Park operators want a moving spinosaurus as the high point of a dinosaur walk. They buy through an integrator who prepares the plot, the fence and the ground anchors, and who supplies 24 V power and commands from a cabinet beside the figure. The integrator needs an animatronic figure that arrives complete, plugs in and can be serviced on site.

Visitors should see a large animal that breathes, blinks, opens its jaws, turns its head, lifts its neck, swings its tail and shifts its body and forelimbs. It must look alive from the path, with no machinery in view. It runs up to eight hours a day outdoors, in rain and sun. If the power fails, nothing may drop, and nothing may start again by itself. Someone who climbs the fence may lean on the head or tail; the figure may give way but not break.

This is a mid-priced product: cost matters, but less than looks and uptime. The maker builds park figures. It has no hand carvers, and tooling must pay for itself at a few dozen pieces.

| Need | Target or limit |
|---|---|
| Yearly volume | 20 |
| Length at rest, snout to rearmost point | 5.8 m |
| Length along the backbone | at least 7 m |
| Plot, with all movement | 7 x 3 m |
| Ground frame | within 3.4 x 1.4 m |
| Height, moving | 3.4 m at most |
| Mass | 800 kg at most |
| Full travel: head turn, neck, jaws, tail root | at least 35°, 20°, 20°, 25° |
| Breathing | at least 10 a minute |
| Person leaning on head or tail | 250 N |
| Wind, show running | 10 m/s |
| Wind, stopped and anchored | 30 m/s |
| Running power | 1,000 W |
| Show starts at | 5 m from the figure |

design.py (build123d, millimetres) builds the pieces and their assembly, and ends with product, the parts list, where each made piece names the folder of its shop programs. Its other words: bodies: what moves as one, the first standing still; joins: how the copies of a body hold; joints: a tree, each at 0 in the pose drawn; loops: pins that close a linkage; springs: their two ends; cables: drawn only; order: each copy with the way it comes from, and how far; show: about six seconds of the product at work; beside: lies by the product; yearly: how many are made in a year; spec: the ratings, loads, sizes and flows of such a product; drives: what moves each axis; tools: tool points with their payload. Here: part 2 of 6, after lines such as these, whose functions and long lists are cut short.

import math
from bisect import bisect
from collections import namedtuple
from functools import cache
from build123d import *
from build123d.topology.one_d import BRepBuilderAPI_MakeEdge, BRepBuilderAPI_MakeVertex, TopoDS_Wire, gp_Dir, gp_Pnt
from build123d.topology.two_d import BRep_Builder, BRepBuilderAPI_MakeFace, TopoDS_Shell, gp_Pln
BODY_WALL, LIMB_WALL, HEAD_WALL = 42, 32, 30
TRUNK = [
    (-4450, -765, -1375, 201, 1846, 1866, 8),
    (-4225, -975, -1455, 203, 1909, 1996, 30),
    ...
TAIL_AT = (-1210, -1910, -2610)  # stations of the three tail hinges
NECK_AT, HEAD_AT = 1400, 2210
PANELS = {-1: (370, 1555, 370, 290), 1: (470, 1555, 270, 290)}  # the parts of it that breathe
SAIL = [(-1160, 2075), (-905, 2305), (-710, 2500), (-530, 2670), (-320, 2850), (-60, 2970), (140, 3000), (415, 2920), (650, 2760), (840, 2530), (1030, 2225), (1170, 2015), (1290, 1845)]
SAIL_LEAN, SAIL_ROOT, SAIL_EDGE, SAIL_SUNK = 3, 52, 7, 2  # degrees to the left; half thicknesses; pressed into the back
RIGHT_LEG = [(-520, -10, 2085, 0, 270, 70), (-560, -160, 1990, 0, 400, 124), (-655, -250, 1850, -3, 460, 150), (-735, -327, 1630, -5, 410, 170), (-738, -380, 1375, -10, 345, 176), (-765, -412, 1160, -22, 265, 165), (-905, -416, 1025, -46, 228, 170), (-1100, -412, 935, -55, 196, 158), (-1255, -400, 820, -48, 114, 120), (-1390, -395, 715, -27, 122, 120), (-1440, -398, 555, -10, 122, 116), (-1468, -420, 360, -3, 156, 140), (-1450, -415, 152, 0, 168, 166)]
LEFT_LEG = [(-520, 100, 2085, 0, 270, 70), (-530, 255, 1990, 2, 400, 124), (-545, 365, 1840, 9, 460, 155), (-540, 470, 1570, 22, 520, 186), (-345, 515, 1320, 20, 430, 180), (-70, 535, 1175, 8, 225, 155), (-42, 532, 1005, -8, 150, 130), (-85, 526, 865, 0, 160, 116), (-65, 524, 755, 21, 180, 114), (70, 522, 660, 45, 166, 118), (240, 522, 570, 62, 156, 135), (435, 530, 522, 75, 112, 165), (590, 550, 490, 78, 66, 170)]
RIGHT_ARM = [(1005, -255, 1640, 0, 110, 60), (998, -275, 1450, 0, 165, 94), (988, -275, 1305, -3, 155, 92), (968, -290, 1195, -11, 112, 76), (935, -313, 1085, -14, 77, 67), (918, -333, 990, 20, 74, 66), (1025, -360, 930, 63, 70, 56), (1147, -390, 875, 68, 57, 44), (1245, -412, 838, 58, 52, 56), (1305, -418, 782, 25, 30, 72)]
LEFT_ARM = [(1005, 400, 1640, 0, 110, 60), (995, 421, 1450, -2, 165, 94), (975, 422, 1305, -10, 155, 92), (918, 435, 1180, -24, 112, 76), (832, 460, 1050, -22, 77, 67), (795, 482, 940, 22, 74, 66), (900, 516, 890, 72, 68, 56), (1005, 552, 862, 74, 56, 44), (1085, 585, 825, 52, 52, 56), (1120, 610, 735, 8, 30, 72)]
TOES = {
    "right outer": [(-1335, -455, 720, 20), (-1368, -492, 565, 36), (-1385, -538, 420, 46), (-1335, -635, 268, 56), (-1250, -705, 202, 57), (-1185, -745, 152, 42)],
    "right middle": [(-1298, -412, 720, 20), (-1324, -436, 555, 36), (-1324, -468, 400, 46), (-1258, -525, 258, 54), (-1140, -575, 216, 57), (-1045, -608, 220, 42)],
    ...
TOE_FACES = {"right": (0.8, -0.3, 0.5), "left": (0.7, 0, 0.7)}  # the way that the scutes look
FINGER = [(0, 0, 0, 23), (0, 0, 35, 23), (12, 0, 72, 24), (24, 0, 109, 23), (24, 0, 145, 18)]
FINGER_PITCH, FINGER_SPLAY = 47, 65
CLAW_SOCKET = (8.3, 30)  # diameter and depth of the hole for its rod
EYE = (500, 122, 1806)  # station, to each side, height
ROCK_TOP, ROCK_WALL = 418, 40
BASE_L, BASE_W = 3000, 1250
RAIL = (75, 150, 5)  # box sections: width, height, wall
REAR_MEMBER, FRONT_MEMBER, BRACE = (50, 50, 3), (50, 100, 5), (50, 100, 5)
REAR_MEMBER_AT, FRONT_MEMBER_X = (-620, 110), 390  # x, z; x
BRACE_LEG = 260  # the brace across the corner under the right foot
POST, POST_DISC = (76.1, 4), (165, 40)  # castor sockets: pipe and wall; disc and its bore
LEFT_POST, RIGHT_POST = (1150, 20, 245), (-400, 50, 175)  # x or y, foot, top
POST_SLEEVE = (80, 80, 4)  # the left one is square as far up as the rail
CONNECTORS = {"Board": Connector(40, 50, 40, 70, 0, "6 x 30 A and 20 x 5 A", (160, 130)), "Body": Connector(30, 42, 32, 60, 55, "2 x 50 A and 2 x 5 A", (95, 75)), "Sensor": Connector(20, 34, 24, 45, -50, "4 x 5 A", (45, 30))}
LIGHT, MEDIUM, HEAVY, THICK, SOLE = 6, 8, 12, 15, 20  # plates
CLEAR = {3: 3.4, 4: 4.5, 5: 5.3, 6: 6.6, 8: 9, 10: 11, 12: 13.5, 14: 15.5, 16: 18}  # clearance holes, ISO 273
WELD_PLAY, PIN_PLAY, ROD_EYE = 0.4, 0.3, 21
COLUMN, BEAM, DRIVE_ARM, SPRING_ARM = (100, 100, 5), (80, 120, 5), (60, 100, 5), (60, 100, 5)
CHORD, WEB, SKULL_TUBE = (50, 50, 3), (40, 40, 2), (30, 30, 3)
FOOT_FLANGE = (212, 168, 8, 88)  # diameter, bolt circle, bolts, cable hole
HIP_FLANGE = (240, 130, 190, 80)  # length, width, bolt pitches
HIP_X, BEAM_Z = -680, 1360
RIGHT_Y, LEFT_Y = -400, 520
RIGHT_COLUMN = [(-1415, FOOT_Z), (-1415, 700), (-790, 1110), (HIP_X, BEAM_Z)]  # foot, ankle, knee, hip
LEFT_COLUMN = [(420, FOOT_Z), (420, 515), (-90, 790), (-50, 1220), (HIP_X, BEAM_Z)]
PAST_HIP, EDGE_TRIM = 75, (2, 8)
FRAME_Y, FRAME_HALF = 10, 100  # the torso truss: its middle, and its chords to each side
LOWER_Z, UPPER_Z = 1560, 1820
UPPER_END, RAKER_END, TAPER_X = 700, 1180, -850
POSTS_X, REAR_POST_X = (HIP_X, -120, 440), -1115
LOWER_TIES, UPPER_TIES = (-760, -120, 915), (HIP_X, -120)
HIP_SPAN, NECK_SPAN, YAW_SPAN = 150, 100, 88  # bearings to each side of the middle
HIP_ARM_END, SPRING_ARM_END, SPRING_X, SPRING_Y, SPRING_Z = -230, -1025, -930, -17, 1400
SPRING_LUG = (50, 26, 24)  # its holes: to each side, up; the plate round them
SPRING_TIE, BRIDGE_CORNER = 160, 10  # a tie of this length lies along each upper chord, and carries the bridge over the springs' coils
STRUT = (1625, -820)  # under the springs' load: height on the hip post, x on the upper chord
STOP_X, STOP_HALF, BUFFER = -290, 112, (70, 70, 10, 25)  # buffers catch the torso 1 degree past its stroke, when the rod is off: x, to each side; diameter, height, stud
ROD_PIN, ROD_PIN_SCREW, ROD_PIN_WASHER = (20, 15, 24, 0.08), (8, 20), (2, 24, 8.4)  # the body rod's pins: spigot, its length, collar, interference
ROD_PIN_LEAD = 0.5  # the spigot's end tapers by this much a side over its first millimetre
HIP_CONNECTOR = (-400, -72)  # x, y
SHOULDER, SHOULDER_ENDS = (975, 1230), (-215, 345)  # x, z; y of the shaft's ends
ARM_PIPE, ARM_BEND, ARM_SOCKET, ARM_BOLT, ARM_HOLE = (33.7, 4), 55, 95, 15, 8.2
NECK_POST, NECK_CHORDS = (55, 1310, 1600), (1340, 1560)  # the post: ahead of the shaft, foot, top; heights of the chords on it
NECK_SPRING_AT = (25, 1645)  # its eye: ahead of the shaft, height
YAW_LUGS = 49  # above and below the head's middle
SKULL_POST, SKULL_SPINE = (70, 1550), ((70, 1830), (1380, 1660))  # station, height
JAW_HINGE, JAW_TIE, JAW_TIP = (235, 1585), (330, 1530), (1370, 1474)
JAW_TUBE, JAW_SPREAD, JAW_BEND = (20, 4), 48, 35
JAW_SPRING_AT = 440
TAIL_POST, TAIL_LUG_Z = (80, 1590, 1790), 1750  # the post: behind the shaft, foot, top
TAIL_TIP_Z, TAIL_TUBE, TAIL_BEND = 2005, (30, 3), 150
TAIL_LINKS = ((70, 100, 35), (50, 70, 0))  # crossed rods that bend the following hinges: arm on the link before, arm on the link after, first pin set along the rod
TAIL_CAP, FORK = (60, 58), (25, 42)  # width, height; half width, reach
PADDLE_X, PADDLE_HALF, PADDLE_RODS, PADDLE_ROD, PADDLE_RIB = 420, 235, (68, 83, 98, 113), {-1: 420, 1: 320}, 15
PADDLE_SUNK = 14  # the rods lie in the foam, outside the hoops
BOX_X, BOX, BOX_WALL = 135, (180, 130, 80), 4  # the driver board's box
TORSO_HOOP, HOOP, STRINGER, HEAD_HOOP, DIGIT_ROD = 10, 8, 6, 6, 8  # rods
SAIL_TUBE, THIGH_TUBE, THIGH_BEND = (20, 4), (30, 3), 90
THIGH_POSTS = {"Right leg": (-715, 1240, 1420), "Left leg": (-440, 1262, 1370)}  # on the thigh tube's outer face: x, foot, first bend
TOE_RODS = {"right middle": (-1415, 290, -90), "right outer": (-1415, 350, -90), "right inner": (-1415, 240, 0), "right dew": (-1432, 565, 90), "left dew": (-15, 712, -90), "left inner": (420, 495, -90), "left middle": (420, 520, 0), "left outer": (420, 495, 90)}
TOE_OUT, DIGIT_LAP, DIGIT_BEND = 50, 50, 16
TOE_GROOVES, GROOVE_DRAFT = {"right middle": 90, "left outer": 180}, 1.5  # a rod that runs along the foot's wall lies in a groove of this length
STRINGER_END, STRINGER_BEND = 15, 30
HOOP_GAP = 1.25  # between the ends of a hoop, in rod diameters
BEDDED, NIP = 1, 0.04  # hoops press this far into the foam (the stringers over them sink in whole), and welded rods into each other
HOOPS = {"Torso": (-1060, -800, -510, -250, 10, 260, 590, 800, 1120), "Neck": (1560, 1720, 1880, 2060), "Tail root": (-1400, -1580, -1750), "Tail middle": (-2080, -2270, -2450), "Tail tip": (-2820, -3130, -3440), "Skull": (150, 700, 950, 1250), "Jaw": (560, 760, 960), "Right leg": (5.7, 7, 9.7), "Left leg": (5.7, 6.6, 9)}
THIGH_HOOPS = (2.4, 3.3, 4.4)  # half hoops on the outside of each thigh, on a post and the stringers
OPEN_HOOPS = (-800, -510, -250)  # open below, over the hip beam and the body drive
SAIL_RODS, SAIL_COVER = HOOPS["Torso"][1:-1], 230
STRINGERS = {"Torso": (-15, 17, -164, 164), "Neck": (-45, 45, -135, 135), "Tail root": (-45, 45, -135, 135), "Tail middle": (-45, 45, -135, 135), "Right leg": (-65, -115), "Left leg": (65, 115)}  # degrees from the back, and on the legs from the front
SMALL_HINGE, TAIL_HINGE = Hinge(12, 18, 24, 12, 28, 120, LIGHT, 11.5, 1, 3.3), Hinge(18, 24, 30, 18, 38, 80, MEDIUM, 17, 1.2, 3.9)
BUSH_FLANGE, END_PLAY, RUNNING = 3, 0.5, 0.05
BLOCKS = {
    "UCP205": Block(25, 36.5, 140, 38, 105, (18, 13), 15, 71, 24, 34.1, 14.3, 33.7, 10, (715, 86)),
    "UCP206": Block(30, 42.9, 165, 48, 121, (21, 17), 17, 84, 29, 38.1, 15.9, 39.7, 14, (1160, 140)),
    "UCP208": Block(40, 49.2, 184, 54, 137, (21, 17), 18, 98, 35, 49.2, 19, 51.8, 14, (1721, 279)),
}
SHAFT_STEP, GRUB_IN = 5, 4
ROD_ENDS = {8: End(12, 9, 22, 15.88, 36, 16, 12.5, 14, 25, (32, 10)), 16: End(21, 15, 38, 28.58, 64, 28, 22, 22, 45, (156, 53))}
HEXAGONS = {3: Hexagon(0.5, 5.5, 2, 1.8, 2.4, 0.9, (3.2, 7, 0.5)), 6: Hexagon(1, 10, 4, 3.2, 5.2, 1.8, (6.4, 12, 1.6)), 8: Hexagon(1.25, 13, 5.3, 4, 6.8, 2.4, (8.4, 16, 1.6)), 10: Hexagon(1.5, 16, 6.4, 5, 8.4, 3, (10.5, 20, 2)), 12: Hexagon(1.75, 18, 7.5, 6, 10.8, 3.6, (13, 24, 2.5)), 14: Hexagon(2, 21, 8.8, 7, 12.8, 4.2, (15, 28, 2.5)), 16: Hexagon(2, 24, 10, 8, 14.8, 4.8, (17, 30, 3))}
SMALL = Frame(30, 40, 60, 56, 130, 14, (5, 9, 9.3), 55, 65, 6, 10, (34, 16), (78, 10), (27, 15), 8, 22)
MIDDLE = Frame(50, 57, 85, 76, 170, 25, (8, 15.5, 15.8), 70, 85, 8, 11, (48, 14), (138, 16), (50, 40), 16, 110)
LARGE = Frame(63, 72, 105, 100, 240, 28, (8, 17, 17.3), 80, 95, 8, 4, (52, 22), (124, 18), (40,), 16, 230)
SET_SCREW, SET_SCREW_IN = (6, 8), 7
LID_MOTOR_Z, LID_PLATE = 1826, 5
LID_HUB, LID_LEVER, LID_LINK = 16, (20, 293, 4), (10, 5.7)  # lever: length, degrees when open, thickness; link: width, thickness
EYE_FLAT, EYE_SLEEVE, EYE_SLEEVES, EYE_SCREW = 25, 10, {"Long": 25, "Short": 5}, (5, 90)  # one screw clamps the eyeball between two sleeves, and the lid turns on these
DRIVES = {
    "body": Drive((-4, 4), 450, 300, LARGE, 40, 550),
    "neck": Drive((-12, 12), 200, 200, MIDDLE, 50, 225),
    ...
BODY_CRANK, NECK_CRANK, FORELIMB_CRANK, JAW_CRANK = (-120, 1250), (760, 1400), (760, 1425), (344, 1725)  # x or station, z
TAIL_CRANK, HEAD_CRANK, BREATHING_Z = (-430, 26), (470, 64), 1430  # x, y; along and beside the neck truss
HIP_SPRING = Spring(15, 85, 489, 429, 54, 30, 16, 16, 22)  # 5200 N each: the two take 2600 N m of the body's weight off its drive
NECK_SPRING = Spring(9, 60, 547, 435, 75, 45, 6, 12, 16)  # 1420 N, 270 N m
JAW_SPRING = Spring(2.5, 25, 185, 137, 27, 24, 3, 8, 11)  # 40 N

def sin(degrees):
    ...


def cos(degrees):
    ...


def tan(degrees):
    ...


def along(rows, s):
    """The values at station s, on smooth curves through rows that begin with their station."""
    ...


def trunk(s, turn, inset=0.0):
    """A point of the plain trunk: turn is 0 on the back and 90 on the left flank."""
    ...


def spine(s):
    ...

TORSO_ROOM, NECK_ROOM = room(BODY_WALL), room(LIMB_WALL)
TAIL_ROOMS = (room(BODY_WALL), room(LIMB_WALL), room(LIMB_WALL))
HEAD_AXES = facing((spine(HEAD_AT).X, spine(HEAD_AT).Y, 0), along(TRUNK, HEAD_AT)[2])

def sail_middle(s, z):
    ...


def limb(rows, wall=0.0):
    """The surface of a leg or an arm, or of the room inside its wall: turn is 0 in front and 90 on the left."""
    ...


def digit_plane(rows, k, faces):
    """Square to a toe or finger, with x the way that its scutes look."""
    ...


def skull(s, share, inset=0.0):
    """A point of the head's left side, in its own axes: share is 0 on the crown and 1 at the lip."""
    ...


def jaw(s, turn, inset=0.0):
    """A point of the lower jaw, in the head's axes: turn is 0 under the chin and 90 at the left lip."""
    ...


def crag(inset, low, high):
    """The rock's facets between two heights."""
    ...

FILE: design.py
def rock_half(side):
    with BuildPart() as rock:
        add(crag(0, RAIL[1], ROCK_TOP))
        add(crag(ROCK_WALL, RAIL[1] - 1, ROCK_TOP - ROCK_WALL), mode=Mode.SUBTRACT)
        with BuildSketch(Plane.XY.offset(ROCK_TOP)):
            with Locations((LEFT_COLUMN[0][0], LEFT_Y)):
                RectangleRounded(COLUMN[0], COLUMN[1], 2 * COLUMN[2])
        extrude(amount=-2 * ROCK_WALL, taper=-2, mode=Mode.SUBTRACT)
        split(bisect_by=Plane((0, LEFT_Y, 0), z_dir=(0, side, 0)))
    return rock.part


# ---------------------------------------------------------------- layout of the skeleton
X, Y, Z = Vector(1, 0, 0), Vector(0, 1, 0), Vector(0, 0, 1)
SIDES = {-1: "Right", 1: "Left"}
Sawn = namedtuple("Sawn", "section length start end place")
Bent = namedtuple("Bent", "d wall corners radii place")
Linkage = namedtuple("Linkage", "mount pivot crank_pin lever_pin")


def span(section, start, end, across, start_cut=None, end_cut=None):
    """A straight length of stock between two points; a cut is given by the normal of the face that it butts on."""
    start, end = Vector(start), Vector(end)
    way = (end - start).normalized()
    axes = Plane(start, x_dir=way, z_dir=way.cross(across))
    angles = lambda cut: tuple(-math.degrees(math.atan(cut.dot(v) / cut.dot(way))) for v in (axes.y_dir, axes.z_dir))
    return Sawn(section, (end - start).length, angles(start_cut or way), angles(end_cut or way), axes.location)


def mitred(section, points, across, start_cut=None, end_cut=None):
    """Lengths of stock that meet in mitres."""
    points = [Vector(p) for p in points]
    ways = [(b - a).normalized() for a, b in zip(points, points[1:])]
    cuts = [start_cut, *(a + b for a, b in zip(ways, ways[1:])), end_cut]
    return [span(section, points[k], points[k + 1], across, cuts[k], cuts[k + 1]) for k in range(len(ways))]


def bent(d, wall, corners, radii):
    corners = [Vector(p) for p in corners]
    return Bent(d, wall, [p - corners[0] for p in corners], radii if isinstance(radii, list) else [radii] * (len(corners) - 2), Pos(corners[0]))


def bends(rod):
    """For each bend: where it starts, its middle, where it ends, its angle and radius."""
    for before, corner, after, radius in zip(rod.corners, rod.corners[1:], rod.corners[2:], rod.radii):
        way, next_way = (corner - before).normalized(), (after - corner).normalized()
        angle = way.get_angle(next_way)
        leg = radius * tan(angle / 2)
        yield corner - way * leg, corner + (next_way - way).normalized() * radius * (1 / cos(angle / 2) - 1), corner + next_way * leg, angle, radius


def rod_path(rod):
    here, edges = rod.corners[0], []
    for start, middle, end, *_ in bends(rod):
        edges += [Edge.make_line(here, start), Edge.make_three_point_arc(start, middle, end)]
        here = end
    return Wire([*edges, Edge.make_line(here, rod.corners[-1])])


def air(rod, other):
    """The gap between two rods that cross."""
    return (rod.place * rod_path(rod)).distance_to(other.place * rod_path(other)) - (rod.d + other.d) / 2 + NIP


def upright(origin, ahead=X):
    """The plane of a plate seen from the right: x ahead, y up, its thickness toward the right."""
    return Plane(origin, x_dir=ahead, z_dir=ahead.cross(Z))


def level(origin, ahead=X):
    return Plane(origin, x_dir=ahead, z_dir=Z)


def flat(plane, point):
    offset = Vector(point) - plane.origin
    return offset.dot(plane.x_dir), offset.dot(plane.y_dir)


def at(plane, x, y, z=0):
    return plane.origin + plane.x_dir * x + plane.y_dir * y + plane.z_dir * z


def at_height(point, z):
    return Vector(point.X, point.Y, z)


def in_head(station_height, across=0):
    return at(HEAD_AXES, station_height[0], across, station_height[1])


def crank_top(frame):
    return frame.gap + frame.hub[1] + frame.disc[1]


def fork_gap(hinge):
    return hinge.length + 2 * (BUSH_FLANGE + END_PLAY)


def eye_offset(spring):
    """From a plate's face to the middle of the spring's eye."""
    return HEXAGONS[spring.bolt].thin + END_PLAY + spring.thick / 2


def bolt_end(spring):
    """How far a draw bolt stands out of its seat."""
    return spring.take_up + 1.25 * spring.bolt


def crank_rocker(name, mount, pivot, hand, rest=0, lead=1):
    """A crank that turns all round and rocks a lever evenly about its middle; rest is how far from there the lever is drawn."""
    drive = DRIVES[name]
    top = crank_top(drive.frame)
    px, py = flat(mount, pivot)
    apart, chord = math.hypot(px, py), math.sqrt(drive.lever**2 - drive.throw**2)
    rod = round(math.sqrt(apart**2 - chord**2))
    angle = math.degrees(math.atan2(-py, -px) + hand * math.acos(chord / apart)) + rest
    x, y = px + drive.lever * cos(angle), py + drive.lever * sin(angle)
    reach = math.hypot(x, y)
    turn = math.degrees(math.atan2(y, x) + lead * math.acos((reach**2 + drive.throw**2 - rod**2) / (2 * reach * drive.throw)))
    return Linkage(mount, at(mount, px, py, top), at(mount, drive.throw * cos(turn), drive.throw * sin(turn), top), at(mount, x, y, top))


def crank_plane(name, linkage):
    """The foot of a crank's hub, turned so that the hole of this drive's throw lies under the pin."""
    frame, mount = DRIVES[name].frame, linkage.mount
    way = linkage.crank_pin - at(mount, 0, 0, crank_top(frame))
    return Plane(at(mount, 0, 0, frame.gap), x_dir=way if DRIVES[name].throw == frame.throws[0] else -way, z_dir=mount.z_dir)


def crossed(first, second, arms):
    """The pins of a rod that crosses from one side of a hinge to the other side of the next, square to both arms."""
    way = at_height(second, first.Z) - first
    arm = way.normalized().rotate(Axis.Z, math.degrees(math.acos((arms[0] + arms[1]) / way.length)))
    return first + arm * arms[0] + arm.cross(Z) * arms[2], second - arm * arms[1]


def column(points, y):
    corners = [Vector(x, y, z) for x, z in points]
    corners[-1] += (corners[-1] - corners[-2]).normalized() * PAST_HIP
    return mitred(COLUMN, corners, Y, Z)


def hip_flange_plane(points, y):
    """On the inner face of a thigh tube."""
    way, inward = Vector(points[-1][0] - points[-2][0], 0, points[-1][1] - points[-2][1]), Y * -math.copysign(1, y)
    return Plane(Vector(HIP_X, y, BEAM_Z) + inward * COLUMN[0] / 2, x_dir=way.cross(Y), z_dir=inward)


HALF = CHORD[0] / 2
RIGHT_CHORD, LEFT_CHORD = FRAME_Y - FRAME_HALF, FRAME_Y + FRAME_HALF
HIP = Vector(HIP_X, FRAME_Y, BEAM_Z + BEAM[1] / 2 + HEAVY + BLOCKS["UCP208"].high)
HIP_FLANGES = hip_flange_plane(RIGHT_COLUMN, RIGHT_Y), hip_flange_plane(LEFT_COLUMN, LEFT_Y)
NECK = Vector(NECK_AT, FRAME_Y, round(spine(NECK_AT).Z))
NECK_FACE = NECK.X - BLOCKS["UCP206"].high - THICK
YAW = spine(HEAD_AT)
YAW_FACE = YAW - HEAD_AXES.x_dir * (BLOCKS["UCP205"].high + LIGHT)
AHEAD, ACROSS = HEAD_AXES.x_dir, HEAD_AXES.y_dir
ARMS = Vector(SHOULDER[0], FRAME_Y, SHOULDER[1])
SHOULDER_BOLTS = ARM_SOCKET - ARM_BOLT, SHOULDER_ENDS[1] - SHOULDER_ENDS[0] - ARM_SOCKET + ARM_BOLT
TAIL_ROOT = at_height(spine(TAIL_AT[0]), (LOWER_Z + UPPER_Z) / 2)
TAIL_SPAN = (UPPER_Z - LOWER_Z) / 2
TAIL_FACE = TAIL_ROOT.X + BLOCKS["UCP206"].high + MEDIUM
SHAFTS = {"Hip shaft": ("UCP208", HIP_SPAN), "Neck shaft": ("UCP206", NECK_SPAN), "Head shaft": ("UCP205", YAW_SPAN), "Tail shaft": ("UCP206", TAIL_SPAN)}
FORK_TOP = fork_gap(TAIL_HINGE) / 2 + MEDIUM
TAIL_HINGES = [TAIL_ROOT, at_height(spine(TAIL_AT[1]), UPPER_Z + HALF + MEDIUM - FORK_TOP), at_height(spine(TAIL_AT[2]), TAIL_TIP_Z)]
TAIL_WAYS = [at_height(b - a, 0).normalized() for a, b in zip(TAIL_HINGES, [*TAIL_HINGES[1:], spine(TRUNK[5][0])])]
CHEST_Y = round(spine(PADDLE_X).Y)
PADDLE_Z = UPPER_Z + HALF + WEB[1] + SMALL_HINGE.knuckle / 2
PADDLE_OUT = fork_gap(SMALL_HINGE) / 2 + LIGHT
PADDLES = {side: Vector(PADDLE_X, CHEST_Y + side * PADDLE_HALF, PADDLE_Z) for side in (-1, 1)}
BREATHING_FACE = PADDLE_X + PADDLE_OUT - crank_top(SMALL)

LINKAGES = {
    "body": crank_rocker("body", upright((BODY_CRANK[0], DRIVE_ARM[0] / 2 + THICK, BODY_CRANK[1])), HIP, 1),
    "neck": crank_rocker("neck", Plane((NECK_CRANK[0], RIGHT_CHORD + HALF, NECK_CRANK[1]), x_dir=X, z_dir=Y), NECK, -1),
    "jaw": crank_rocker("jaw", Plane(in_head(JAW_CRANK, -SKULL_TUBE[0] / 2 - LIGHT), x_dir=AHEAD, z_dir=ACROSS), in_head(JAW_HINGE), 1, -DRIVES["jaw"].range[1] / 2),
    "forelimb": crank_rocker("forelimb", upright((FORELIMB_CRANK[0], LEFT_CHORD - HALF, FORELIMB_CRANK[1])), ARMS, -1),
    "breathing": crank_rocker("breathing", Plane((BREATHING_FACE, CHEST_Y, BREATHING_Z), x_dir=Z, z_dir=X), PADDLES[1], 1, -DRIVES["breathing"].range[1] / 2),
    "tail": crank_rocker("tail", level((*TAIL_CRANK, LOWER_Z + HALF), -X), TAIL_ROOT, 1, lead=-1),
}
RIGHT_BREATHING = crank_rocker("breathing", Plane((2 * PADDLE_X - BREATHING_FACE, CHEST_Y, BREATHING_Z), x_dir=Z, z_dir=-X), PADDLES[-1], 1, -DRIVES["breathing"].range[1] / 2, lead=-1)
SECOND_CRANK = Pos(0, 0, SMALL.gap) * crank_plane("breathing", LINKAGES["breathing"]).location.inverse() * crank_plane("breathing", RIGHT_BREATHING).location
NECK_ROOT = Vector(NECK.X + NECK_POST[0] + WEB[0] / 2, LINKAGES["neck"].pivot.Y + WEB[0] / 2, 0)
TRUSS = level(NECK_ROOT, at_height(YAW_FACE - NECK_ROOT, 0))
LINKAGES["head"] = crank_rocker("head", level(at(TRUSS, *HEAD_CRANK, YAW.Z - YAW_LUGS + MEDIUM / 2 - crank_top(SMALL)), TRUSS.x_dir), YAW, -1)
TAIL_PINS = [
    crossed(at_height(TAIL_ROOT, UPPER_Z + HALF + MEDIUM), TAIL_HINGES[1] + Z * FORK_TOP, TAIL_LINKS[0]),
    crossed(TAIL_HINGES[1] + Z * (TAIL_CAP[1] / 2 + HEAVY), TAIL_HINGES[2] + Z * FORK_TOP, TAIL_LINKS[1]),
]
NECK_SPRING_PIN = Vector(NECK.X + NECK_SPRING_AT[0], LINKAGES["neck"].pivot.Y, NECK_SPRING_AT[1])
NECK_SPRING_SEAT = NECK_SPRING_PIN + Y * eye_offset(NECK_SPRING) - X * NECK_SPRING.length
JAW_SPRING_ENDS = [(JAW_SPRING_AT, JAW_TIE[1] + 15 + rise) for rise in (JAW_SPRING.length, 0)]
# The blink, seen from ahead about its motor's shaft: a parallel link turns the left lid and a crossed one the right
EYE_AHEAD = LID_PLATE + EYE_SLEEVES["Long"] + EYE_FLAT
LID_MOUNT = Plane(in_head((EYE[0] - EYE_AHEAD, LID_MOTOR_Z)), x_dir=ACROSS, z_dir=AHEAD)
LID_PIVOTS = {side: Vector(side * EYE[1], EYE[2] - LID_MOTOR_Z) for side in (-1, 1)}
LID_PINS = {side: pivot + Vector(side * cos(LID_LEVER[1]), sin(LID_LEVER[1])) * LID_LEVER[0] for side, pivot in LID_PIVOTS.items()}
LID_REACH = LID_PIVOTS[1].length
LID_CROSSING = math.degrees(math.acos((LID_PINS[-1].length ** 2 + LID_LEVER[0] ** 2 - LID_REACH**2) / (2 * LID_PINS[-1].length * LID_LEVER[0])))
LID_THROWS = {-1: LID_PINS[-1].normalized().rotate(Axis.Z, -LID_CROSSING) * LID_LEVER[0], 1: LID_PINS[1] - LID_PIVOTS[1]}
LID_CRANK = level((0, 0, 0), -LID_THROWS[-1] - LID_THROWS[1])
BOX_AXES = level((BOX_X, FRAME_Y, LOWER_Z + HALF + LIGHT))


def neck_chord(k, reach):
    """A point on the lower (0) or upper (1) chord of the neck."""
    start, end = at_height(NECK_ROOT, NECK_CHORDS[k]), YAW_FACE + Z * YAW_SPAN * (2 * k - 1)
    return start + (end - start) * reach / flat(TRUSS, end)[0]


def skull_spine(station):
    (s0, z0), (s1, z1) = SKULL_SPINE
    return z0 + (z1 - z0) * (station - s0) / (s1 - s0)


def rod_inset(size):
    """From a rod end's ball to the tip of the rod in it."""
    return ROD_ENDS[size].reach - 1.5 * size


def taper_y(x):
    """The middle of the left chords, where they run in toward the tail."""
    return LEFT_CHORD + (x - TAPER_X) * TAPER_WAY.Y / TAPER_WAY.X


def push_rod(name):
    linkage, size = LINKAGES[name], DRIVES[name].frame.pin
    return span((size,), (0, 0, 0), X * ((linkage.lever_pin - linkage.crank_pin).length - 2 * rod_inset(size)), Y)


INNER_L, INNER_W = BASE_L / 2 - RAIL[0], BASE_W / 2 - RAIL[0]
CORNERS = [Vector(x * (BASE_L - RAIL[0]) / 2, y * (BASE_W - RAIL[0]) / 2, RAIL[1] / 2) for x, y in ((-1, -1), (1, -1), (1, 1))]
TAPER_END = Vector(TAIL_FACE, TAIL_ROOT.Y + 105, 0)
TAPER_WAY = (Vector(TAPER_X, LEFT_CHORD, 0) - TAPER_END).normalized()
RAKER_WAY = Vector(RAKER_END - UPPER_END, 0, LOWER_Z + 2.2 * HALF - UPPER_Z).normalized()
SAWN = {
    **dict(zip(("Long rail", "End rail"), mitred(RAIL, CORNERS[:2], Y, X - Y, X + Y) + mitred(RAIL, CORNERS[1:], X, X + Y, Y - X))),
    "Rear cross member": span(REAR_MEMBER, (REAR_MEMBER_AT[0], -INNER_W, REAR_MEMBER_AT[1]), (REAR_MEMBER_AT[0], INNER_W, REAR_MEMBER_AT[1]), X),
    "Front cross member": span(FRONT_MEMBER, (FRONT_MEMBER_X, -INNER_W, RAIL[1] - FRONT_MEMBER[1] / 2), (FRONT_MEMBER_X, INNER_W, RAIL[1] - FRONT_MEMBER[1] / 2), X),
    "Corner brace": span(BRACE, (-INNER_L, BRACE_LEG - INNER_W, RAIL[1] - BRACE[1] / 2), (BRACE_LEG - INNER_L, -INNER_W, RAIL[1] - BRACE[1] / 2), X + Y, X, Y),
    "Castor sleeve": span(POST_SLEEVE, *((LEFT_POST[0], INNER_W - POST_SLEEVE[0] / 2, z) for z in (LEFT_POST[1], RAIL[1])), X),
    "Left castor socket": span(POST, *((LEFT_POST[0], INNER_W - POST_SLEEVE[0] / 2, z) for z in (RAIL[1], LEFT_POST[2])), X),
    "Right castor socket": span(POST, *((FRONT_MEMBER_X - (FRONT_MEMBER[0] + POST[0]) / 2, RIGHT_POST[0], z) for z in RIGHT_POST[1:]), X),
    **dict(zip(("Right foot tube", "Right shin tube", "Right thigh tube"), column(RIGHT_COLUMN, RIGHT_Y))),
    **dict(zip(("Left post tube", "Left foot tube", "Left shin tube", "Left thigh tube"), column(LEFT_COLUMN, LEFT_Y))),
    "Hip beam": span(BEAM, *(at(plane, 0, 0, HEAVY + SOLE) for plane in HIP_FLANGES), X),
    "Body drive arm": span(DRIVE_ARM, (HIP_X + BEAM[0] / 2, 0, BEAM_Z), (HIP_ARM_END, 0, BEAM_Z), Y),
    "Spring arm": span(SPRING_ARM, *((x, SPRING_Y, SPRING_Z - SPRING_ARM[1] / 2) for x in (SPRING_ARM_END, HIP_X - BEAM[0] / 2)), Y),
    "Right lower chord": span(CHORD, (TAIL_FACE, RIGHT_CHORD, LOWER_Z), (NECK_FACE, RIGHT_CHORD, LOWER_Z), Y),
    "Left lower chord": span(CHORD, (TAPER_X, LEFT_CHORD, LOWER_Z), (NECK_FACE, LEFT_CHORD, LOWER_Z), Y, TAPER_WAY + X),
    "Right upper chord": span(CHORD, (TAIL_FACE, RIGHT_CHORD, UPPER_Z), (UPPER_END, RIGHT_CHORD, UPPER_Z), Y, X, RAKER_WAY + X),
    "Left upper chord": span(CHORD, (TAPER_X, LEFT_CHORD, UPPER_Z), (UPPER_END, LEFT_CHORD, UPPER_Z), Y, TAPER_WAY + X, RAKER_WAY + X),
    "Taper chord": span(CHORD, TAPER_END, (TAPER_X, LEFT_CHORD, 0), Z, X, TAPER_WAY + X),
    "Raker": span(CHORD, (UPPER_END, 0, UPPER_Z), (RAKER_END, 0, LOWER_Z + 2.2 * HALF), Y, RAKER_WAY + X, X),
    "Raker post": span(CHORD, (RAKER_END + HALF, 0, LOWER_Z + HALF), (RAKER_END + HALF, 0, LOWER_Z + 3.8 * HALF), Y),
    "Truss post": span(WEB, (0, 0, LOWER_Z + HALF), (0, 0, UPPER_Z - HALF), Y),
    "Truss diagonal": span(WEB, (WEB[0] / 2, 0, UPPER_Z - 2.2 * HALF), (POSTS_X[1] - POSTS_X[0] - WEB[0] / 2, 0, LOWER_Z + 2.2 * HALF), Y, X, X),
    "Truss tie": span(CHORD, (0, RIGHT_CHORD + HALF, 0), (0, LEFT_CHORD - HALF, 0), X),
    "Truss strut": span(WEB, (HIP_X - WEB[0] / 2, 0, STRUT[0]), (STRUT[1], 0, UPPER_Z - HALF), Y, X, Z),
    "Sail tie": span(CHORD, *((0, side * (FRAME_HALF + HALF), UPPER_Z + CHORD[1]) for side in (-1, 1)), X),
    "Spring tie": span(CHORD, *((side * SPRING_TIE / 2, 0, UPPER_Z + CHORD[1]) for side in (-1, 1)), Y),
    "Shoulder dropper": span(CHORD, (ARMS.X, 0, ARMS.Z + BLOCKS["UCP205"].high + MEDIUM), (ARMS.X, 0, LOWER_Z - HALF), Y),
    "Paddle gantry": span(WEB, *((PADDLE_X, CHEST_Y + side * (PADDLE_HALF + 20), UPPER_Z + HALF + WEB[1] / 2) for side in (-1, 1)), X),
    **{f"{title} paddle rod": span((TORSO_HOOP,), *(X * (PANELS[side][0] - PADDLE_X + end * PADDLE_ROD[side] / 2) for end in (-1, 1)), Y) for side, title in SIDES.items()},
    "Shoulder shaft": span((BLOCKS["UCP205"].bore,), *((ARMS.X, y, ARMS.Z) for y in SHOULDER_ENDS), X),
    "Neck post": span(WEB, *(at_height(NECK_ROOT - X * WEB[0] / 2, z) for z in NECK_POST[1:]), Y),
    "Lower neck chord": span(WEB, neck_chord(0, 0), YAW_FACE - Z * YAW_SPAN, TRUSS.y_dir, X, AHEAD),
    "Upper neck chord": span(WEB, neck_chord(1, 0), YAW_FACE + Z * YAW_SPAN, TRUSS.y_dir, X, AHEAD),
    **dict(zip(("Skull post", "Skull spine"), mitred(SKULL_TUBE, [in_head(p) for p in (SKULL_POST, *SKULL_SPINE)], ACROSS))),
    "Jaw tie": span(SKULL_TUBE, *(in_head(JAW_TIE, side * fork_gap(SMALL_HINGE) / 2) for side in (-1, 1)), AHEAD),
    "Tail post": span(CHORD, *(at_height(TAIL_ROOT + TAIL_WAYS[0] * TAIL_POST[0], z) for z in TAIL_POST[1:]), TAIL_WAYS[0]),
    "Tail root spine": span(CHORD, TAIL_ROOT + TAIL_WAYS[0] * (TAIL_POST[0] + HALF), TAIL_HINGES[1] - TAIL_WAYS[0] * (TAIL_HINGE.knuckle / 2 + HEAVY), Z.cross(TAIL_WAYS[0]), TAIL_WAYS[0], TAIL_WAYS[0]),
    "Tail middle spine": span(WEB, TAIL_HINGES[1] + TAIL_WAYS[1] * FORK[1], TAIL_HINGES[2] - TAIL_WAYS[1] * (TAIL_HINGE.knuckle / 2 + HEAVY), Z.cross(TAIL_WAYS[1]), TAIL_WAYS[1], TAIL_WAYS[1]),
    **{f"{name.capitalize()} rod": push_rod(name) for name in DRIVES},
    "Tail middle rod": span((MIDDLE.pin,), (0, 0, 0), X * ((TAIL_PINS[0][1] - TAIL_PINS[0][0]).length - 2 * rod_inset(MIDDLE.pin)), Y),
}

NECK_NORMALS = [Plane(SAWN[name].place).z_dir for name in ("Lower neck chord", "Upper neck chord")]
SAWN["Neck web"] = span(WEB, *(neck_chord(k, HEAD_CRANK[0]) + Z * (1 - 2 * k) * WEB[1] / 2 / NECK_NORMALS[k].Z for k in (0, 1)), TRUSS.y_dir, *NECK_NORMALS)


def arm_bone(rows, end):
    """From the shoulder shaft out, down to the elbow and on to the wrist."""
    side = math.copysign(1, end)
    shoulder = Vector(ARMS.X, end + side * (ARM_BEND + 22), ARMS.Z)
    elbow = Vector(rows[5][:3])
    elbow += (elbow - (Vector(rows[4][:3]) + Vector(rows[6][:3])) / 2) * 0.3
    return bent(*ARM_PIPE, [(ARMS.X, end - side * ARM_SOCKET, ARMS.Z), shoulder, elbow, rows[8][:3]], ARM_BEND)


def finger_plane(rows, k):
    """The root of the right (-1), middle (0) or left (1) finger of a hand."""
    ahead = Vector(cos(rows[-1][3]), 0, sin(rows[-1][3]))
    return Plane(Vector(rows[-1][:3]) + Y * k * FINGER_PITCH, x_dir=ahead * cos(k * FINGER_SPLAY) + Y * sin(k * FINGER_SPLAY), z_dir=Y.cross(ahead))


def finger_rod(rows, bone, k):
    """Lies along the end of the arm bone, and runs through hand and finger into the claw."""
    *_, elbow, wrist = centre_line(bone)
    way, root = (wrist - elbow).normalized(), finger_plane(rows, k)
    lap = wrist + (Z.cross(way) * k if k else Y.cross(way)).normalized() * ((ARM_PIPE[0] + DIGIT_ROD) / 2 - NIP)
    return bent(DIGIT_ROD, 0, [lap - way * DIGIT_LAP, lap + way * DIGIT_BEND, root.origin, at(root, *FINGER[-2][:3]), at(root, *FINGER[-1][:3]) + root.z_dir * CLAW_SOCKET[1]], DIGIT_BEND)


def toe_tip(name):
    return digit_plane(TOES[name], len(TOES[name]) - 1, TOE_FACES[name.split()[0]])


def toe_path(name):
    """Leaves the column between two of the foot's bolts."""
    (x, z, heading), tip = TOE_RODS[name], toe_tip(name)
    out = X.rotate(Axis.Z, heading)
    root = Vector(x, RIGHT_Y if "right" in name else LEFT_Y, z) + out * COLUMN[0] / 2
    knuckle = [] if "dew" in name else [Vector(TOES[name][-3][:3])]
    return [root, root + out * TOE_OUT, *knuckle, at(tip, 0, 0, -DIGIT_LAP), at(tip, 0, 0, CLAW_SOCKET[1])]


def grooved(half, toe, side):
    """Gives a leg's outer half the groove for a toe's rod, which widens toward the seam."""
    _, start, knuckle, *_ = toe_path(toe)
    run = (knuckle - start).normalized()
    with BuildPart() as foam:
        add(half)
        with BuildSketch(Plane(start, x_dir=run, z_dir=run.cross(run.cross(Y * side))).offset(-DIGIT_ROD / 2 - BEDDED)):
            Rectangle(TOE_GROOVES[toe], DIGIT_ROD - BEDDED, align=(Align.MIN, Align.CENTER))
        extrude(amount=2 * COLUMN[0], dir=Y * -side, taper=-GROOVE_DRAFT, mode=Mode.SUBTRACT)
    return foam.part


def cranked_rod(start, end, size):
    way, straight = at_height(end - start, 0).normalized(), rod_inset(size) + 4 * size
    return bent(size, 0, [start + way * rod_inset(size), start + way * straight, end - way * straight, end - way * rod_inset(size)], 2 * size)


def jaw_bow():
    """A hairpin of tube from the jaw tie to the chin."""
    root = in_head(JAW_TIE) + AHEAD * (SKULL_TUBE[0] / 2 + 0.55)
    apex = root + (in_head(JAW_TIP) - root) * JAW_SPREAD / (JAW_SPREAD - JAW_BEND)
    return bent(*JAW_TUBE, [root - ACROSS * JAW_SPREAD, apex, root + ACROSS * JAW_SPREAD], JAW_BEND)


TIP_START = TAIL_HINGES[2] + TAIL_WAYS[2] * FORK[1] + Z * 24
BENT = {
    "Right arm bone": arm_bone(RIGHT_ARM, SHOULDER_ENDS[0]),
    "Left arm bone": arm_bone(LEFT_ARM, SHOULDER_ENDS[1]),
    "Jaw bow": jaw_bow(),
    "Tail tip spine": bent(*TAIL_TUBE, [TIP_START, TIP_START + TAIL_WAYS[2] * 80, *(spine(row[0]) for row in TRUNK[5:1:-1])], TAIL_BEND),
    "Tail tip rod": cranked_rod(*(pin + Z * (HEXAGONS[MIDDLE.pin].thin + ROD_ENDS[MIDDLE.pin].wide / 2) for pin in TAIL_PINS[1]), MIDDLE.pin),
}


def in_skull(s, turn):
    point = skull(s, abs(turn) / 120, HEAD_WALL)
    return at(HEAD_AXES, s, math.copysign(point.Y - 1, turn), point.Z)


def centre_line(name):
    if name in BENT:
        return [BENT[name].place.position + p for p in BENT[name].corners]
    return [at(Plane(SAWN[name].place), x, 0) for x in (0, SAWN[name].length)]


# For each cage: the inside of its foam, its rod, the tubes that the stays cross, and how far from their centres they touch them, toward the middle of the hoop's length (or, if negative, away from it)
CAGES = {
    "Torso": (TORSO_ROOM, TORSO_HOOP, ["Right lower chord"], HALF),
    "Neck": (NECK_ROOM, HOOP, ["Lower neck chord"], -WEB[1] / 2),
    "Tail root": (TAIL_ROOMS[0], HOOP, ["Tail root spine"], -HALF),
    "Tail middle": (TAIL_ROOMS[1], HEAD_HOOP, ["Tail middle spine"], -WEB[1] / 2),
    "Tail tip": (TAIL_ROOMS[2], HEAD_HOOP, ["Tail tip spine"], TAIL_TUBE[0] / 2),
    "Skull": (in_skull, HEAD_HOOP, ["Skull spine"], -SKULL_TUBE[1] / 2),
    "Jaw": (lambda s, turn: at(HEAD_AXES, *jaw(s, turn, HEAD_WALL)), HEAD_HOOP, ["Jaw bow"], -JAW_TUBE[0] / 2),
    "Right leg": (limb(RIGHT_LEG, LIMB_WALL), HOOP, ["Right shin tube", "Right foot tube"], -COLUMN[0] / 2),
    "Left leg": (limb(LEFT_LEG, LIMB_WALL), HOOP, ["Left shin tube", "Left foot tube"], COLUMN[0] / 2),
}


@cache
def hoop_plane(cage, s):
    """x to the left, y toward the middle of the hoop's length."""
    right, middle, left = (CAGES[cage][0](s, turn) for turn in (-90, 0, 90))
    return Plane((left + right) / 2, x_dir=left - right, z_dir=(left - right).cross(middle - right))


def hoop_point(cage, s, turn):
    """A point of a hoop's centre line, its direction there, and the way out."""
    surface, d, *_ = CAGES[cage]
    plane, point = hoop_plane(cage, s), surface(s, turn)
    way = (surface(s, turn + 1) - surface(s, turn - 1)).normalized()
    out = way.cross(plane.z_dir)
    out *= math.copysign(1, out.dot(point - plane.origin))
    return point - out * (d / 2 - BEDDED), way, out


def hoop_turns(cage, s):
    """Where a hoop lies true on the foam."""
    if s in THIGH_HOOPS:
        return [math.copysign(turn, STRINGERS[cage][0]) for turn in (42, 65, 90, 115, 138)]
    surface, d, *_ = CAGES[cage]
    if cage in ("Skull", "Jaw"):
        turns = [12, 36, 60, 84]
    elif s in OPEN_HOOPS:
        turns = [*range(15, 150, 30), 150]
    else:
        turns = [*(range(15, 180, 30) if cage == "Torso" else range(0, 180, 45)), 180 - HOOP_GAP * d / (surface(s, 181) - surface(s, 179)).length]
    return sorted({side * turn for turn in turns for side in (-1, 1)})


@cache
def hoop(cage, s):
    """Rod bent round the inside of the foam, in arcs between tangents."""
    marks = [hoop_point(cage, s, turn) for turn in hoop_turns(cage, s)]
    corners, radii = [marks[0][0]], []
    for (a, way, _), (b, next_way, out) in zip(marks, marks[1:]):
        corner = a + way * ((b - a).dot(out) / way.dot(out))
        corners.append(corner)
        radii.append(math.floor((min((corner - a).length, (corner - b).length) - 1) / tan(way.get_angle(next_way) / 2)))
    return bent(CAGES[cage][1], 0, [*corners, marks[-1][0]], radii)


def crossings(tubes, plane):
    """Where the centre lines of tubes pass through a plane: tube, point, direction."""
    for tube in tubes:
        line = centre_line(tube)
        for a, b in zip(line, line[1:]):
            before, after = ((p - plane.origin).dot(plane.z_dir) for p in (a, b))
            if before * after < 0:
                yield tube, a + (b - a) * before / (before - after), (b - a).normalized()


def stay(cage, s, tubes=None):
    """A rod across a hoop's face that lies on the link's tube."""
    surface, d, own, lift = CAGES[cage]
    plane = hoop_plane(cage, s).offset(d - NIP)
    tube, point, way = next(crossings(tubes or own, plane))
    normal = way.cross(plane.x_dir).normalized()
    reach = abs(lift) + d / 2 - NIP
    if tube in SAWN:  # on a slant it lies on the tube's rounded corner
        axes, corner = Plane(SAWN[tube].place), 2 * SAWN[tube].section[2]
        reach += (abs(lift) - corner) * (abs(normal.dot(axes.y_dir)) + abs(normal.dot(axes.z_dir)) - 1)
    y = flat(plane, point)[1] + math.copysign(reach / abs(normal.dot(plane.y_dir)), lift)
    if tube in BENT:
        y -= math.copysign(1, lift) * air(bent(d, 0, [at(plane, x, y) for x in (-BASE_W, BASE_W)], 0), BENT[tube])
    turn = bisect(range(360 if cage in ("Skull", "Jaw") else 720), -y, key=lambda quarter: -flat(plane, surface(s, quarter / 4))[1]) / 4
    half = math.ceil(flat(plane, surface(s, turn))[0])
    return span((d,), at(plane, -half, y), at(plane, half, y), plane.z_dir)


def stringer_stations(cage, turn):
    return [s for s in THIGH_HOOPS * ("leg" in cage) + HOOPS[cage][: 1 if "leg" in cage else None] if cage != "Torso" or abs(turn) < 90 or max(OPEN_HOOPS) < s < ARMS.X]


def stringer(cage, turn):
    """A rod laid over the hoops and drawn down on each."""
    stations, d = stringer_stations(cage, turn), HOOP if cage == "Torso" else STRINGER
    marks = [hoop_point(cage, s, turn) for s in stations]
    corners = [point + out * (CAGES[cage][1] + d) / 2 for point, _, out in marks]
    for end, inner in ((0, 1), (-1, -2)):
        corners[end] += (corners[end] - corners[inner]).normalized() * STRINGER_END
    for _ in range(3):
        rod = bent(d, 0, corners, STRINGER_BEND)
        corners = [corner - out * air(rod, hoop(cage, s)) for corner, (_, _, out), s in zip(corners, marks, stations)]
    return bent(d, 0, corners, STRINGER_BEND)


def thigh_post(cage, y):
    """A tube from the thigh tube's outer face up behind the two upper half hoops."""
    (x, *heights), side, stations = THIGH_POSTS[cage], math.copysign(1, y), THIGH_HOOPS[1::-1]
    foot = [Vector(x, y + side * ((COLUMN[0] + THIGH_TUBE[0]) / 2 - NIP), z) for z in heights]
    marks = [hoop_point(cage, s, side * 90) for s in stations]
    corners = [point - out * (HOOP + THIGH_TUBE[0]) / 2 for point, _, out in marks]
    corners[1] += (corners[1] - corners[0]).normalized() * STRINGER_END
    for _ in range(4):
        tube = bent(*THIGH_TUBE, foot + corners, THIGH_BEND)
        corners = [corner + out * air(tube, hoop(cage, s)) for corner, (_, _, out), s in zip(corners, marks, stations)]
    return bent(*THIGH_TUBE, foot + corners, THIGH_BEND)


def beside_hoop(s, gap):
    """A plane ahead of a torso hoop's rod, or behind it where the board's box has to pass."""
    return hoop_plane("Torso", s).offset((TORSO_HOOP / 2 + gap) * (-1 if 0 < BOX_X - s < BOX[0] else 1))


def sail_rods():
    """Each laps on a tie across the upper chords, the last stands on a stay, and all lean on their hoops."""
    for s in SAIL_RODS:
        plane = beside_hoop(s, SAIL_TUBE[0] / 2 - NIP)
        foot = (UPPER_Z if s < UPPER_END else LOWER_Z) + HALF + TORSO_HOOP - 2 * NIP
        start, way = at(plane, *flat(plane, sail_middle(s, foot + SAIL_TUBE[0] / 2 * sin(SAIL_LEAN)))), plane.x_dir * sin(SAIL_LEAN) + Z * cos(SAIL_LEAN)
        yield start, start + way * round(along(SAIL, s)[0] - SAIL_COVER - foot, -1)


def paddle_rod_at(turn):
    """Out from the paddle's hinge, and up."""
    point = trunk(PADDLE_X, turn, BODY_WALL - PADDLE_SUNK)
    return round(point.Y - PADDLES[1].Y), round(point.Z - PADDLE_Z)


for cage, stations in HOOPS.items():
    BENT.update({f"{cage} hoop {k}": hoop(cage, s) for k, s in enumerate(stations + THIGH_HOOPS * ("leg" in cage), 1)})
    SAWN.update({f"{cage} stay {k}": stay(cage, s) for k, s in enumerate(stations, 1)})
    BENT.update({f"{cage} stringer {k}": stringer(cage, turn) for k, turn in enumerate(STRINGERS.get(cage, ()), 1)})
SAWN.update({f"Back stay {k}": stay("Torso", s, ["Right upper chord"]) for k, s in enumerate(SAIL_RODS, 1) if s < UPPER_END})
SAWN.update({f"Sail rod {k}": span(SAIL_TUBE, *ends, X) for k, ends in enumerate(sail_rods(), 1)})
BENT.update({f"{name.capitalize()} toe rod": bent(DIGIT_ROD, 0, toe_path(name), DIGIT_BEND) for name in TOES})
for title, y, rows in zip(SIDES.values(), (RIGHT_Y, LEFT_Y), (RIGHT_ARM, LEFT_ARM)):
    BENT[f"{title} thigh post"] = thigh_post(f"{title} leg", y)
    BENT.update({f"{title} finger rod {k + 2}": finger_rod(rows, f"{title} arm bone", k) for k in (-1, 0, 1)})


# ---------------------------------------------------------------- steel pieces
ON_FLOOR = (Align.CENTER, Align.CENTER, Align.MIN)
HANGING = (Align.CENTER, Align.CENTER, Align.MAX)


def sawn(name):
    """Box section (width, height, wall), pipe (diameter, wall) or rod (diameter,) along x."""
    section, length, start, end, _ = SAWN[name]
    spare = 2 * max(section)
    with BuildPart() as tube:
        with BuildSketch(Plane.YZ.offset(-spare)):
            if len(section) == 3:
                wide, high, wall = section
                RectangleRounded(wide, high, 2 * wall)
                RectangleRounded(wide - 2 * wall, high - 2 * wall, wall, mode=Mode.SUBTRACT)
            else:
                Circle(section[0] / 2)
                if len(section) == 2:
                    Circle(section[0] / 2 - section[1], mode=Mode.SUBTRACT)
        extrude(amount=length + 2 * spare)
        for x, (mitre, bevel), keep in ((0, start, Keep.TOP), (length, end, Keep.BOTTOM)):
            split(bisect_by=Plane((x, 0, 0), z_dir=(1, -tan(mitre), -tan(bevel))), keep=keep)
    return tube.part


def bent_rod(name, solid=False):
    d, wall, corners, *_ = BENT[name]
    with BuildPart() as rod:
        with BuildSketch(Plane(corners[0], z_dir=corners[1] - corners[0])):
            Circle(d / 2)
            if wall and not solid:
                Circle(d / 2 - wall, mode=Mode.SUBTRACT)
        sweep(path=rod_path(BENT[name]))
    return rod.part


def rounded_outline(corners):
    """A face round corners (x, y, radius), listed anticlockwise; a negative radius is an inside corner."""
    lines = []
    for (x0, y0, r0), (x1, y1, r1) in zip(corners, [*corners[1:], corners[0]]):
        out = math.degrees(math.atan2(y1 - y0, x1 - x0) - math.acos((r0 - r1) / math.hypot(x1 - x0, y1 - y0)))
        lines.append((Vector(x0 + r0 * cos(out), y0 + r0 * sin(out)), Vector(x1 + r1 * cos(out), y1 + r1 * sin(out))))
    edges = []
    for (start, end), (next_start, _) in zip(lines, [*lines[1:], lines[0]]):
        edges += [Edge.make_line(start, end), Edge.make_tangent_arc(end, end - start, next_start)]
    return Face(Wire(edges))


def around(*corners):
    """Corners in anticlockwise order."""
    x, y = (sum(corner[k] for corner in corners) / len(corners) for k in (0, 1))
    return sorted(corners, key=lambda corner: math.atan2(corner[1] - y, corner[0] - x))


def oblong(x0, y0, x1, y1, radius=5):
    return [(x0 + radius, y0 + radius, radius), (x1 - radius, y0 + radius, radius), (x1 - radius, y1 - radius, radius), (x0 + radius, y1 - radius, radius)]


def plate(thickness, corners, holes=()):
    """A laser-cut plate with holes (x, y, diameter)."""
    with BuildPart() as blank:
        extrude(rounded_outline(corners), amount=thickness, dir=Z)
        for x, y, d in holes:
            with Locations((x, y, thickness)):
                Hole(d / 2)
    return blank.part


def disc(thickness, d, bore, circle=0, count=0, hole=0):
    with BuildPart() as flange:
        with BuildSketch():
            Circle(d / 2)
            Circle(bore / 2, mode=Mode.SUBTRACT)
            if count:
                with PolarLocations(circle / 2, count, 180 / count):
                    Circle(hole / 2, mode=Mode.SUBTRACT)
        extrude(amount=thickness)
    return flange.part


def turned(profile):
    """A piece turned about z from its half section (radius, z)."""
    with BuildPart() as piece:
        with BuildSketch(Plane.XZ):
            Polygon(*profile, align=None)
        revolve(axis=Axis.Z)
    return piece.part


def circle_of(d, count):
    return [(d / 2 * cos(360 * (k + 0.5) / count), d / 2 * sin(360 * (k + 0.5) / count)) for k in range(count)]


def grid_of(long, wide):
    return [(x * long / 2, y * wide / 2) for x in (-1, 1) for y in (-1, 1)]


def motor_holes(frame):
    return [(0, 0, frame.pilot + WELD_PLAY), *((x, y, CLEAR[frame.screw]) for x, y in circle_of(frame.circle, 4))]


def block_holes(name, x=0, y=0, lying=True):
    block = BLOCKS[name]
    return [(x + side * block.pitch / 2 * lying, y + side * block.pitch / 2 * (not lying), CLEAR[block.bolt]) for side in (-1, 1)]


def shaft_hole(name):
    return 0, 0, BLOCKS[name].bore + SHAFT_STEP + WELD_PLAY


def pin_hole(point, size):
    return *point, size + PIN_PLAY


def shaft_profile(name, half_span):
    """Bar with a bearing seat (h7) and a shoulder at each end."""
    block = BLOCKS[name]
    seat, shoulder = block.bore / 2, half_span - block.short
    end = round(shoulder + block.ring + 1)
    upper = [(seat + SHAFT_STEP / 2, shoulder), (seat, shoulder), (seat, end - 1), (seat - 1, end), (0, end)]
    return [(r, -z) for r, z in upper[::-1]] + upper


def knuckle_profile(hinge):
    inner, outer, end = hinge.bore / 2, hinge.knuckle / 2, hinge.length / 2
    upper = [(outer, end), (inner + 0.5, end), (inner, end - 0.5)]
    return [(r, -z) for r, z in upper[::-1]] + upper


def pin_grip(hinge):
    return fork_gap(hinge) + 2 * hinge.cheek


def clip_seat(hinge):
    return (pin_grip(hinge) + END_PLAY) / 2


def pin_profile(hinge):
    """A circlip groove and a lead-in at each end."""
    radius, end = (hinge.pin - RUNNING) / 2, math.ceil(pin_grip(hinge) / 2) + 5
    inner, outer = clip_seat(hinge) - 0.1, clip_seat(hinge) + hinge.clip
    upper = [(radius, inner), (hinge.groove / 2, inner), (hinge.groove / 2, outer), (radius, outer), (radius, end - 1), (radius - 1, end), (0, end)]
    return [(r, -z) for r, z in upper[::-1]] + upper


def crank_profile(frame):
    (hub, low), (rim, thick), bore = frame.hub, frame.disc, frame.shaft / 2
    return [(bore, 0.5), (bore + 0.5, 0), (hub / 2 - 0.5, 0), (hub / 2, 0.5), (hub / 2, low), (rim / 2, low), (rim / 2, low + thick), (bore, low + thick)]


def crank_holes(frame):
    return [side * throw for side, throw in zip((1, -1), frame.throws)]


def crank(frame):
    """A disc with a keyed hub, a set screw over the key and a hole for each throw: tapped, or in the large one reamed for a pin."""
    with BuildPart() as wheel:
        add(turned(crank_profile(frame)))
        Box(frame.key[0], frame.key[2], 2 * crank_top(frame), align=(Align.CENTER, Align.MIN, Align.CENTER), mode=Mode.SUBTRACT)
        with Locations(*[(x, 0, frame.hub[1]) for x in crank_holes(frame)]):
            Cylinder((ROD_PIN[0] if frame is LARGE else frame.pin) / 2, 2 * crank_top(frame), mode=Mode.SUBTRACT)
        with Locations(Location((0, 0, frame.hub[1] - SET_SCREW_IN), (-90, 0, 0))):
            Cylinder(SET_SCREW[0] / 2, frame.hub[0], align=ON_FLOOR, mode=Mode.SUBTRACT)
    return wheel.part


def rod_pin_profile():
    """A spigot to press in, a collar, and a journal (h7) just short of the ball's width."""
    (spigot, long, collar, tight), journal = ROD_PIN, LARGE.pin / 2
    seat, shoulder = (spigot + tight) / 2, HEXAGONS[LARGE.pin].thin
    end = shoulder + ROD_ENDS[LARGE.pin].wide - END_PLAY
    return [(0, -long), (seat - ROD_PIN_LEAD, -long), (seat, 1 - long), (seat, 0), (collar / 2, 0), (collar / 2, shoulder), (journal, shoulder), (journal, end - 1), (journal - 1, end), (0, end)]


def make_rod_pin():
    (d, length), profile = ROD_PIN_SCREW, rod_pin_profile()
    with BuildPart() as pin:
        add(turned(profile))
        with Locations((0, 0, profile[-1][1])):
            Hole(d / 2, length)
            Hole(round(d - HEXAGONS[d].pitch, 1) / 2, length + d / 4)
    return pin.part


def arm_pipe(name):
    way = BENT[name].corners[1].normalized()
    with BuildPart() as bone:
        add(bent_rod(name))
        with Locations(way * ARM_BOLT):
            Cylinder(ARM_HOLE / 2, 2 * ARM_PIPE[0], rotation=(0, 90, 0), mode=Mode.SUBTRACT)
    return bone.part


def make_shoulder_shaft():
    with BuildPart() as shaft:  # bright bar
        add(sawn("Shoulder shaft"))
        with Locations(*[(x, 0, 0) for x in SHOULDER_BOLTS]):
            Cylinder(ARM_HOLE / 2, 2 * ARM_PIPE[0], rotation=(90, 0, 0), mode=Mode.SUBTRACT)
    return shaft.part


def make_sole_plate():
    d, circle, count, bore = FOOT_FLANGE
    return disc(SOLE, d, bore, circle, count, 16)


def make_foot_flange():
    d, circle, count, bore = FOOT_FLANGE
    return disc(HEAVY, d, bore, circle, count, CLEAR[16])


def make_castor_disc():
    return disc(HEAVY, *POST_DISC)


def connector_holes(name):
    size = CONNECTORS[name]
    return [(size.across, 0, size.barrel + WELD_PLAY), *((size.across + x, y, 4) for x, y in grid_of(size.pitch, size.pitch))]


def make_connector_plate():
    return plate(LIGHT, oblong(-75, -35, 85, 75), [hole for name in CONNECTORS for hole in connector_holes(name)])


def make_hip_connector_plate():
    return plate(LIGHT, oblong(-35, -38, -DRIVE_ARM[0] / 2 - HIP_CONNECTOR[1], 38), connector_holes("Board"))


def make_hip_flange():
    long, wide, *pitches = HIP_FLANGE
    return plate(HEAVY, oblong(-long / 2, -wide / 2, long / 2, wide / 2, 25), [(x, y, CLEAR[16]) for x, y in grid_of(*pitches)])


def make_beam_end_plate():
    long, wide, *pitches = HIP_FLANGE
    return plate(SOLE, oblong(-long / 2, -wide / 2, long / 2, wide / 2, 25), [(x, y, 16) for x, y in grid_of(*pitches)])


def make_hip_pad():
    return plate(HEAVY, oblong(-95, -30, 95, 30), block_holes("UCP208"))


def make_body_motor_plate():
    back, top = HIP_ARM_END - BODY_CRANK[0] - 140, BEAM_Z - BODY_CRANK[1] + 20
    return plate(THICK, [(-60, -60, 15), (60, -60, 15), (60, 60, 15), (-100, top, 10), (back, top, 10), (back, top - 40, 10)], motor_holes(LARGE))


def make_spring_lug():
    x, y, rim = SPRING_LUG
    return plate(MEDIUM, oblong(-x - rim, 0, x + rim, y + rim, 10), [pin_hole((side * x, y), HIP_SPRING.bolt) for side in SIDES])


def make_spring_bridge():
    """Spans the truss, with its corners rounded about the middles of the two spring ties."""
    x, _, rim = SPRING_LUG
    ends = [side * (x + rim - BRIDGE_CORNER) for side in SIDES]
    corners = [(end, y - SPRING_Y, BRIDGE_CORNER) for end in ends for y in (RIGHT_CHORD, taper_y(SPRING_X + end))]
    return plate(SOLE, around(*corners), [(side * x, 0, CLEAR[HIP_SPRING.bolt]) for side in SIDES])


def make_neck_spring_anchor():
    """The draw bolt drops into its slot."""
    corners, slot = oblong(-25, LOWER_Z - 20 - NECK_SPRING_SEAT.Z, 25, 25), CLEAR[NECK_SPRING.bolt] / 2
    return plate(HEAVY, [*corners[:3], (slot + 3, 22, 3), (0, 0, -slot), (-slot - 3, 22, 3), corners[3]])


def make_stop_bar():
    half = BUFFER[0] / 2
    return plate(THICK, oblong(-half, -STOP_HALF - half, half, STOP_HALF + half, 10), [(0, side * STOP_HALF, BUFFER[2]) for side in SIDES])


def make_hip_lug():
    top = LOWER_Z - HIP.Z + 10
    return plate(MEDIUM, [(0, 0, 42), (45, top, 5), (-45, top, 5)], [shaft_hole("UCP208")])


def make_body_rod_lug():
    x, y = flat(upright((LOWER_TIES[1], 0, LOWER_Z - HALF)), LINKAGES["body"].lever_pin)
    return plate(THICK, [(x, y, 26), (28, -2, 2), (-28, -2, 2)], [(x, y, ROD_PIN[0])])


def hanging_plate(frame, z):
    """A motor's plate that laps on a lower chord."""
    return plate(MEDIUM, oblong(-frame.half - 5, -frame.half, frame.half + 5, LOWER_Z + 15 - z, 10), motor_holes(frame))


def make_neck_motor_plate():
    return hanging_plate(MIDDLE, NECK_CRANK[1])


def make_forelimb_motor_plate():
    return hanging_plate(SMALL, FORELIMB_CRANK[1])


def make_breathing_motor_plate():
    top = LOWER_Z - HALF - BREATHING_Z - 2
    return plate(MEDIUM, [(-35, -35, 10), (35, -35, 10), (LEFT_CHORD + HALF - CHEST_Y, top, 2), (RIGHT_CHORD - HALF - CHEST_Y, top, 2), (RIGHT_CHORD - HALF - CHEST_Y, top - 20, 2)], motor_holes(SMALL))


def make_tail_motor_plate():
    return plate(MEDIUM, oblong(-65, RIGHT_CHORD + 10 - TAIL_CRANK[1], 65, LEFT_CHORD - 10 - TAIL_CRANK[1]), motor_holes(MIDDLE))
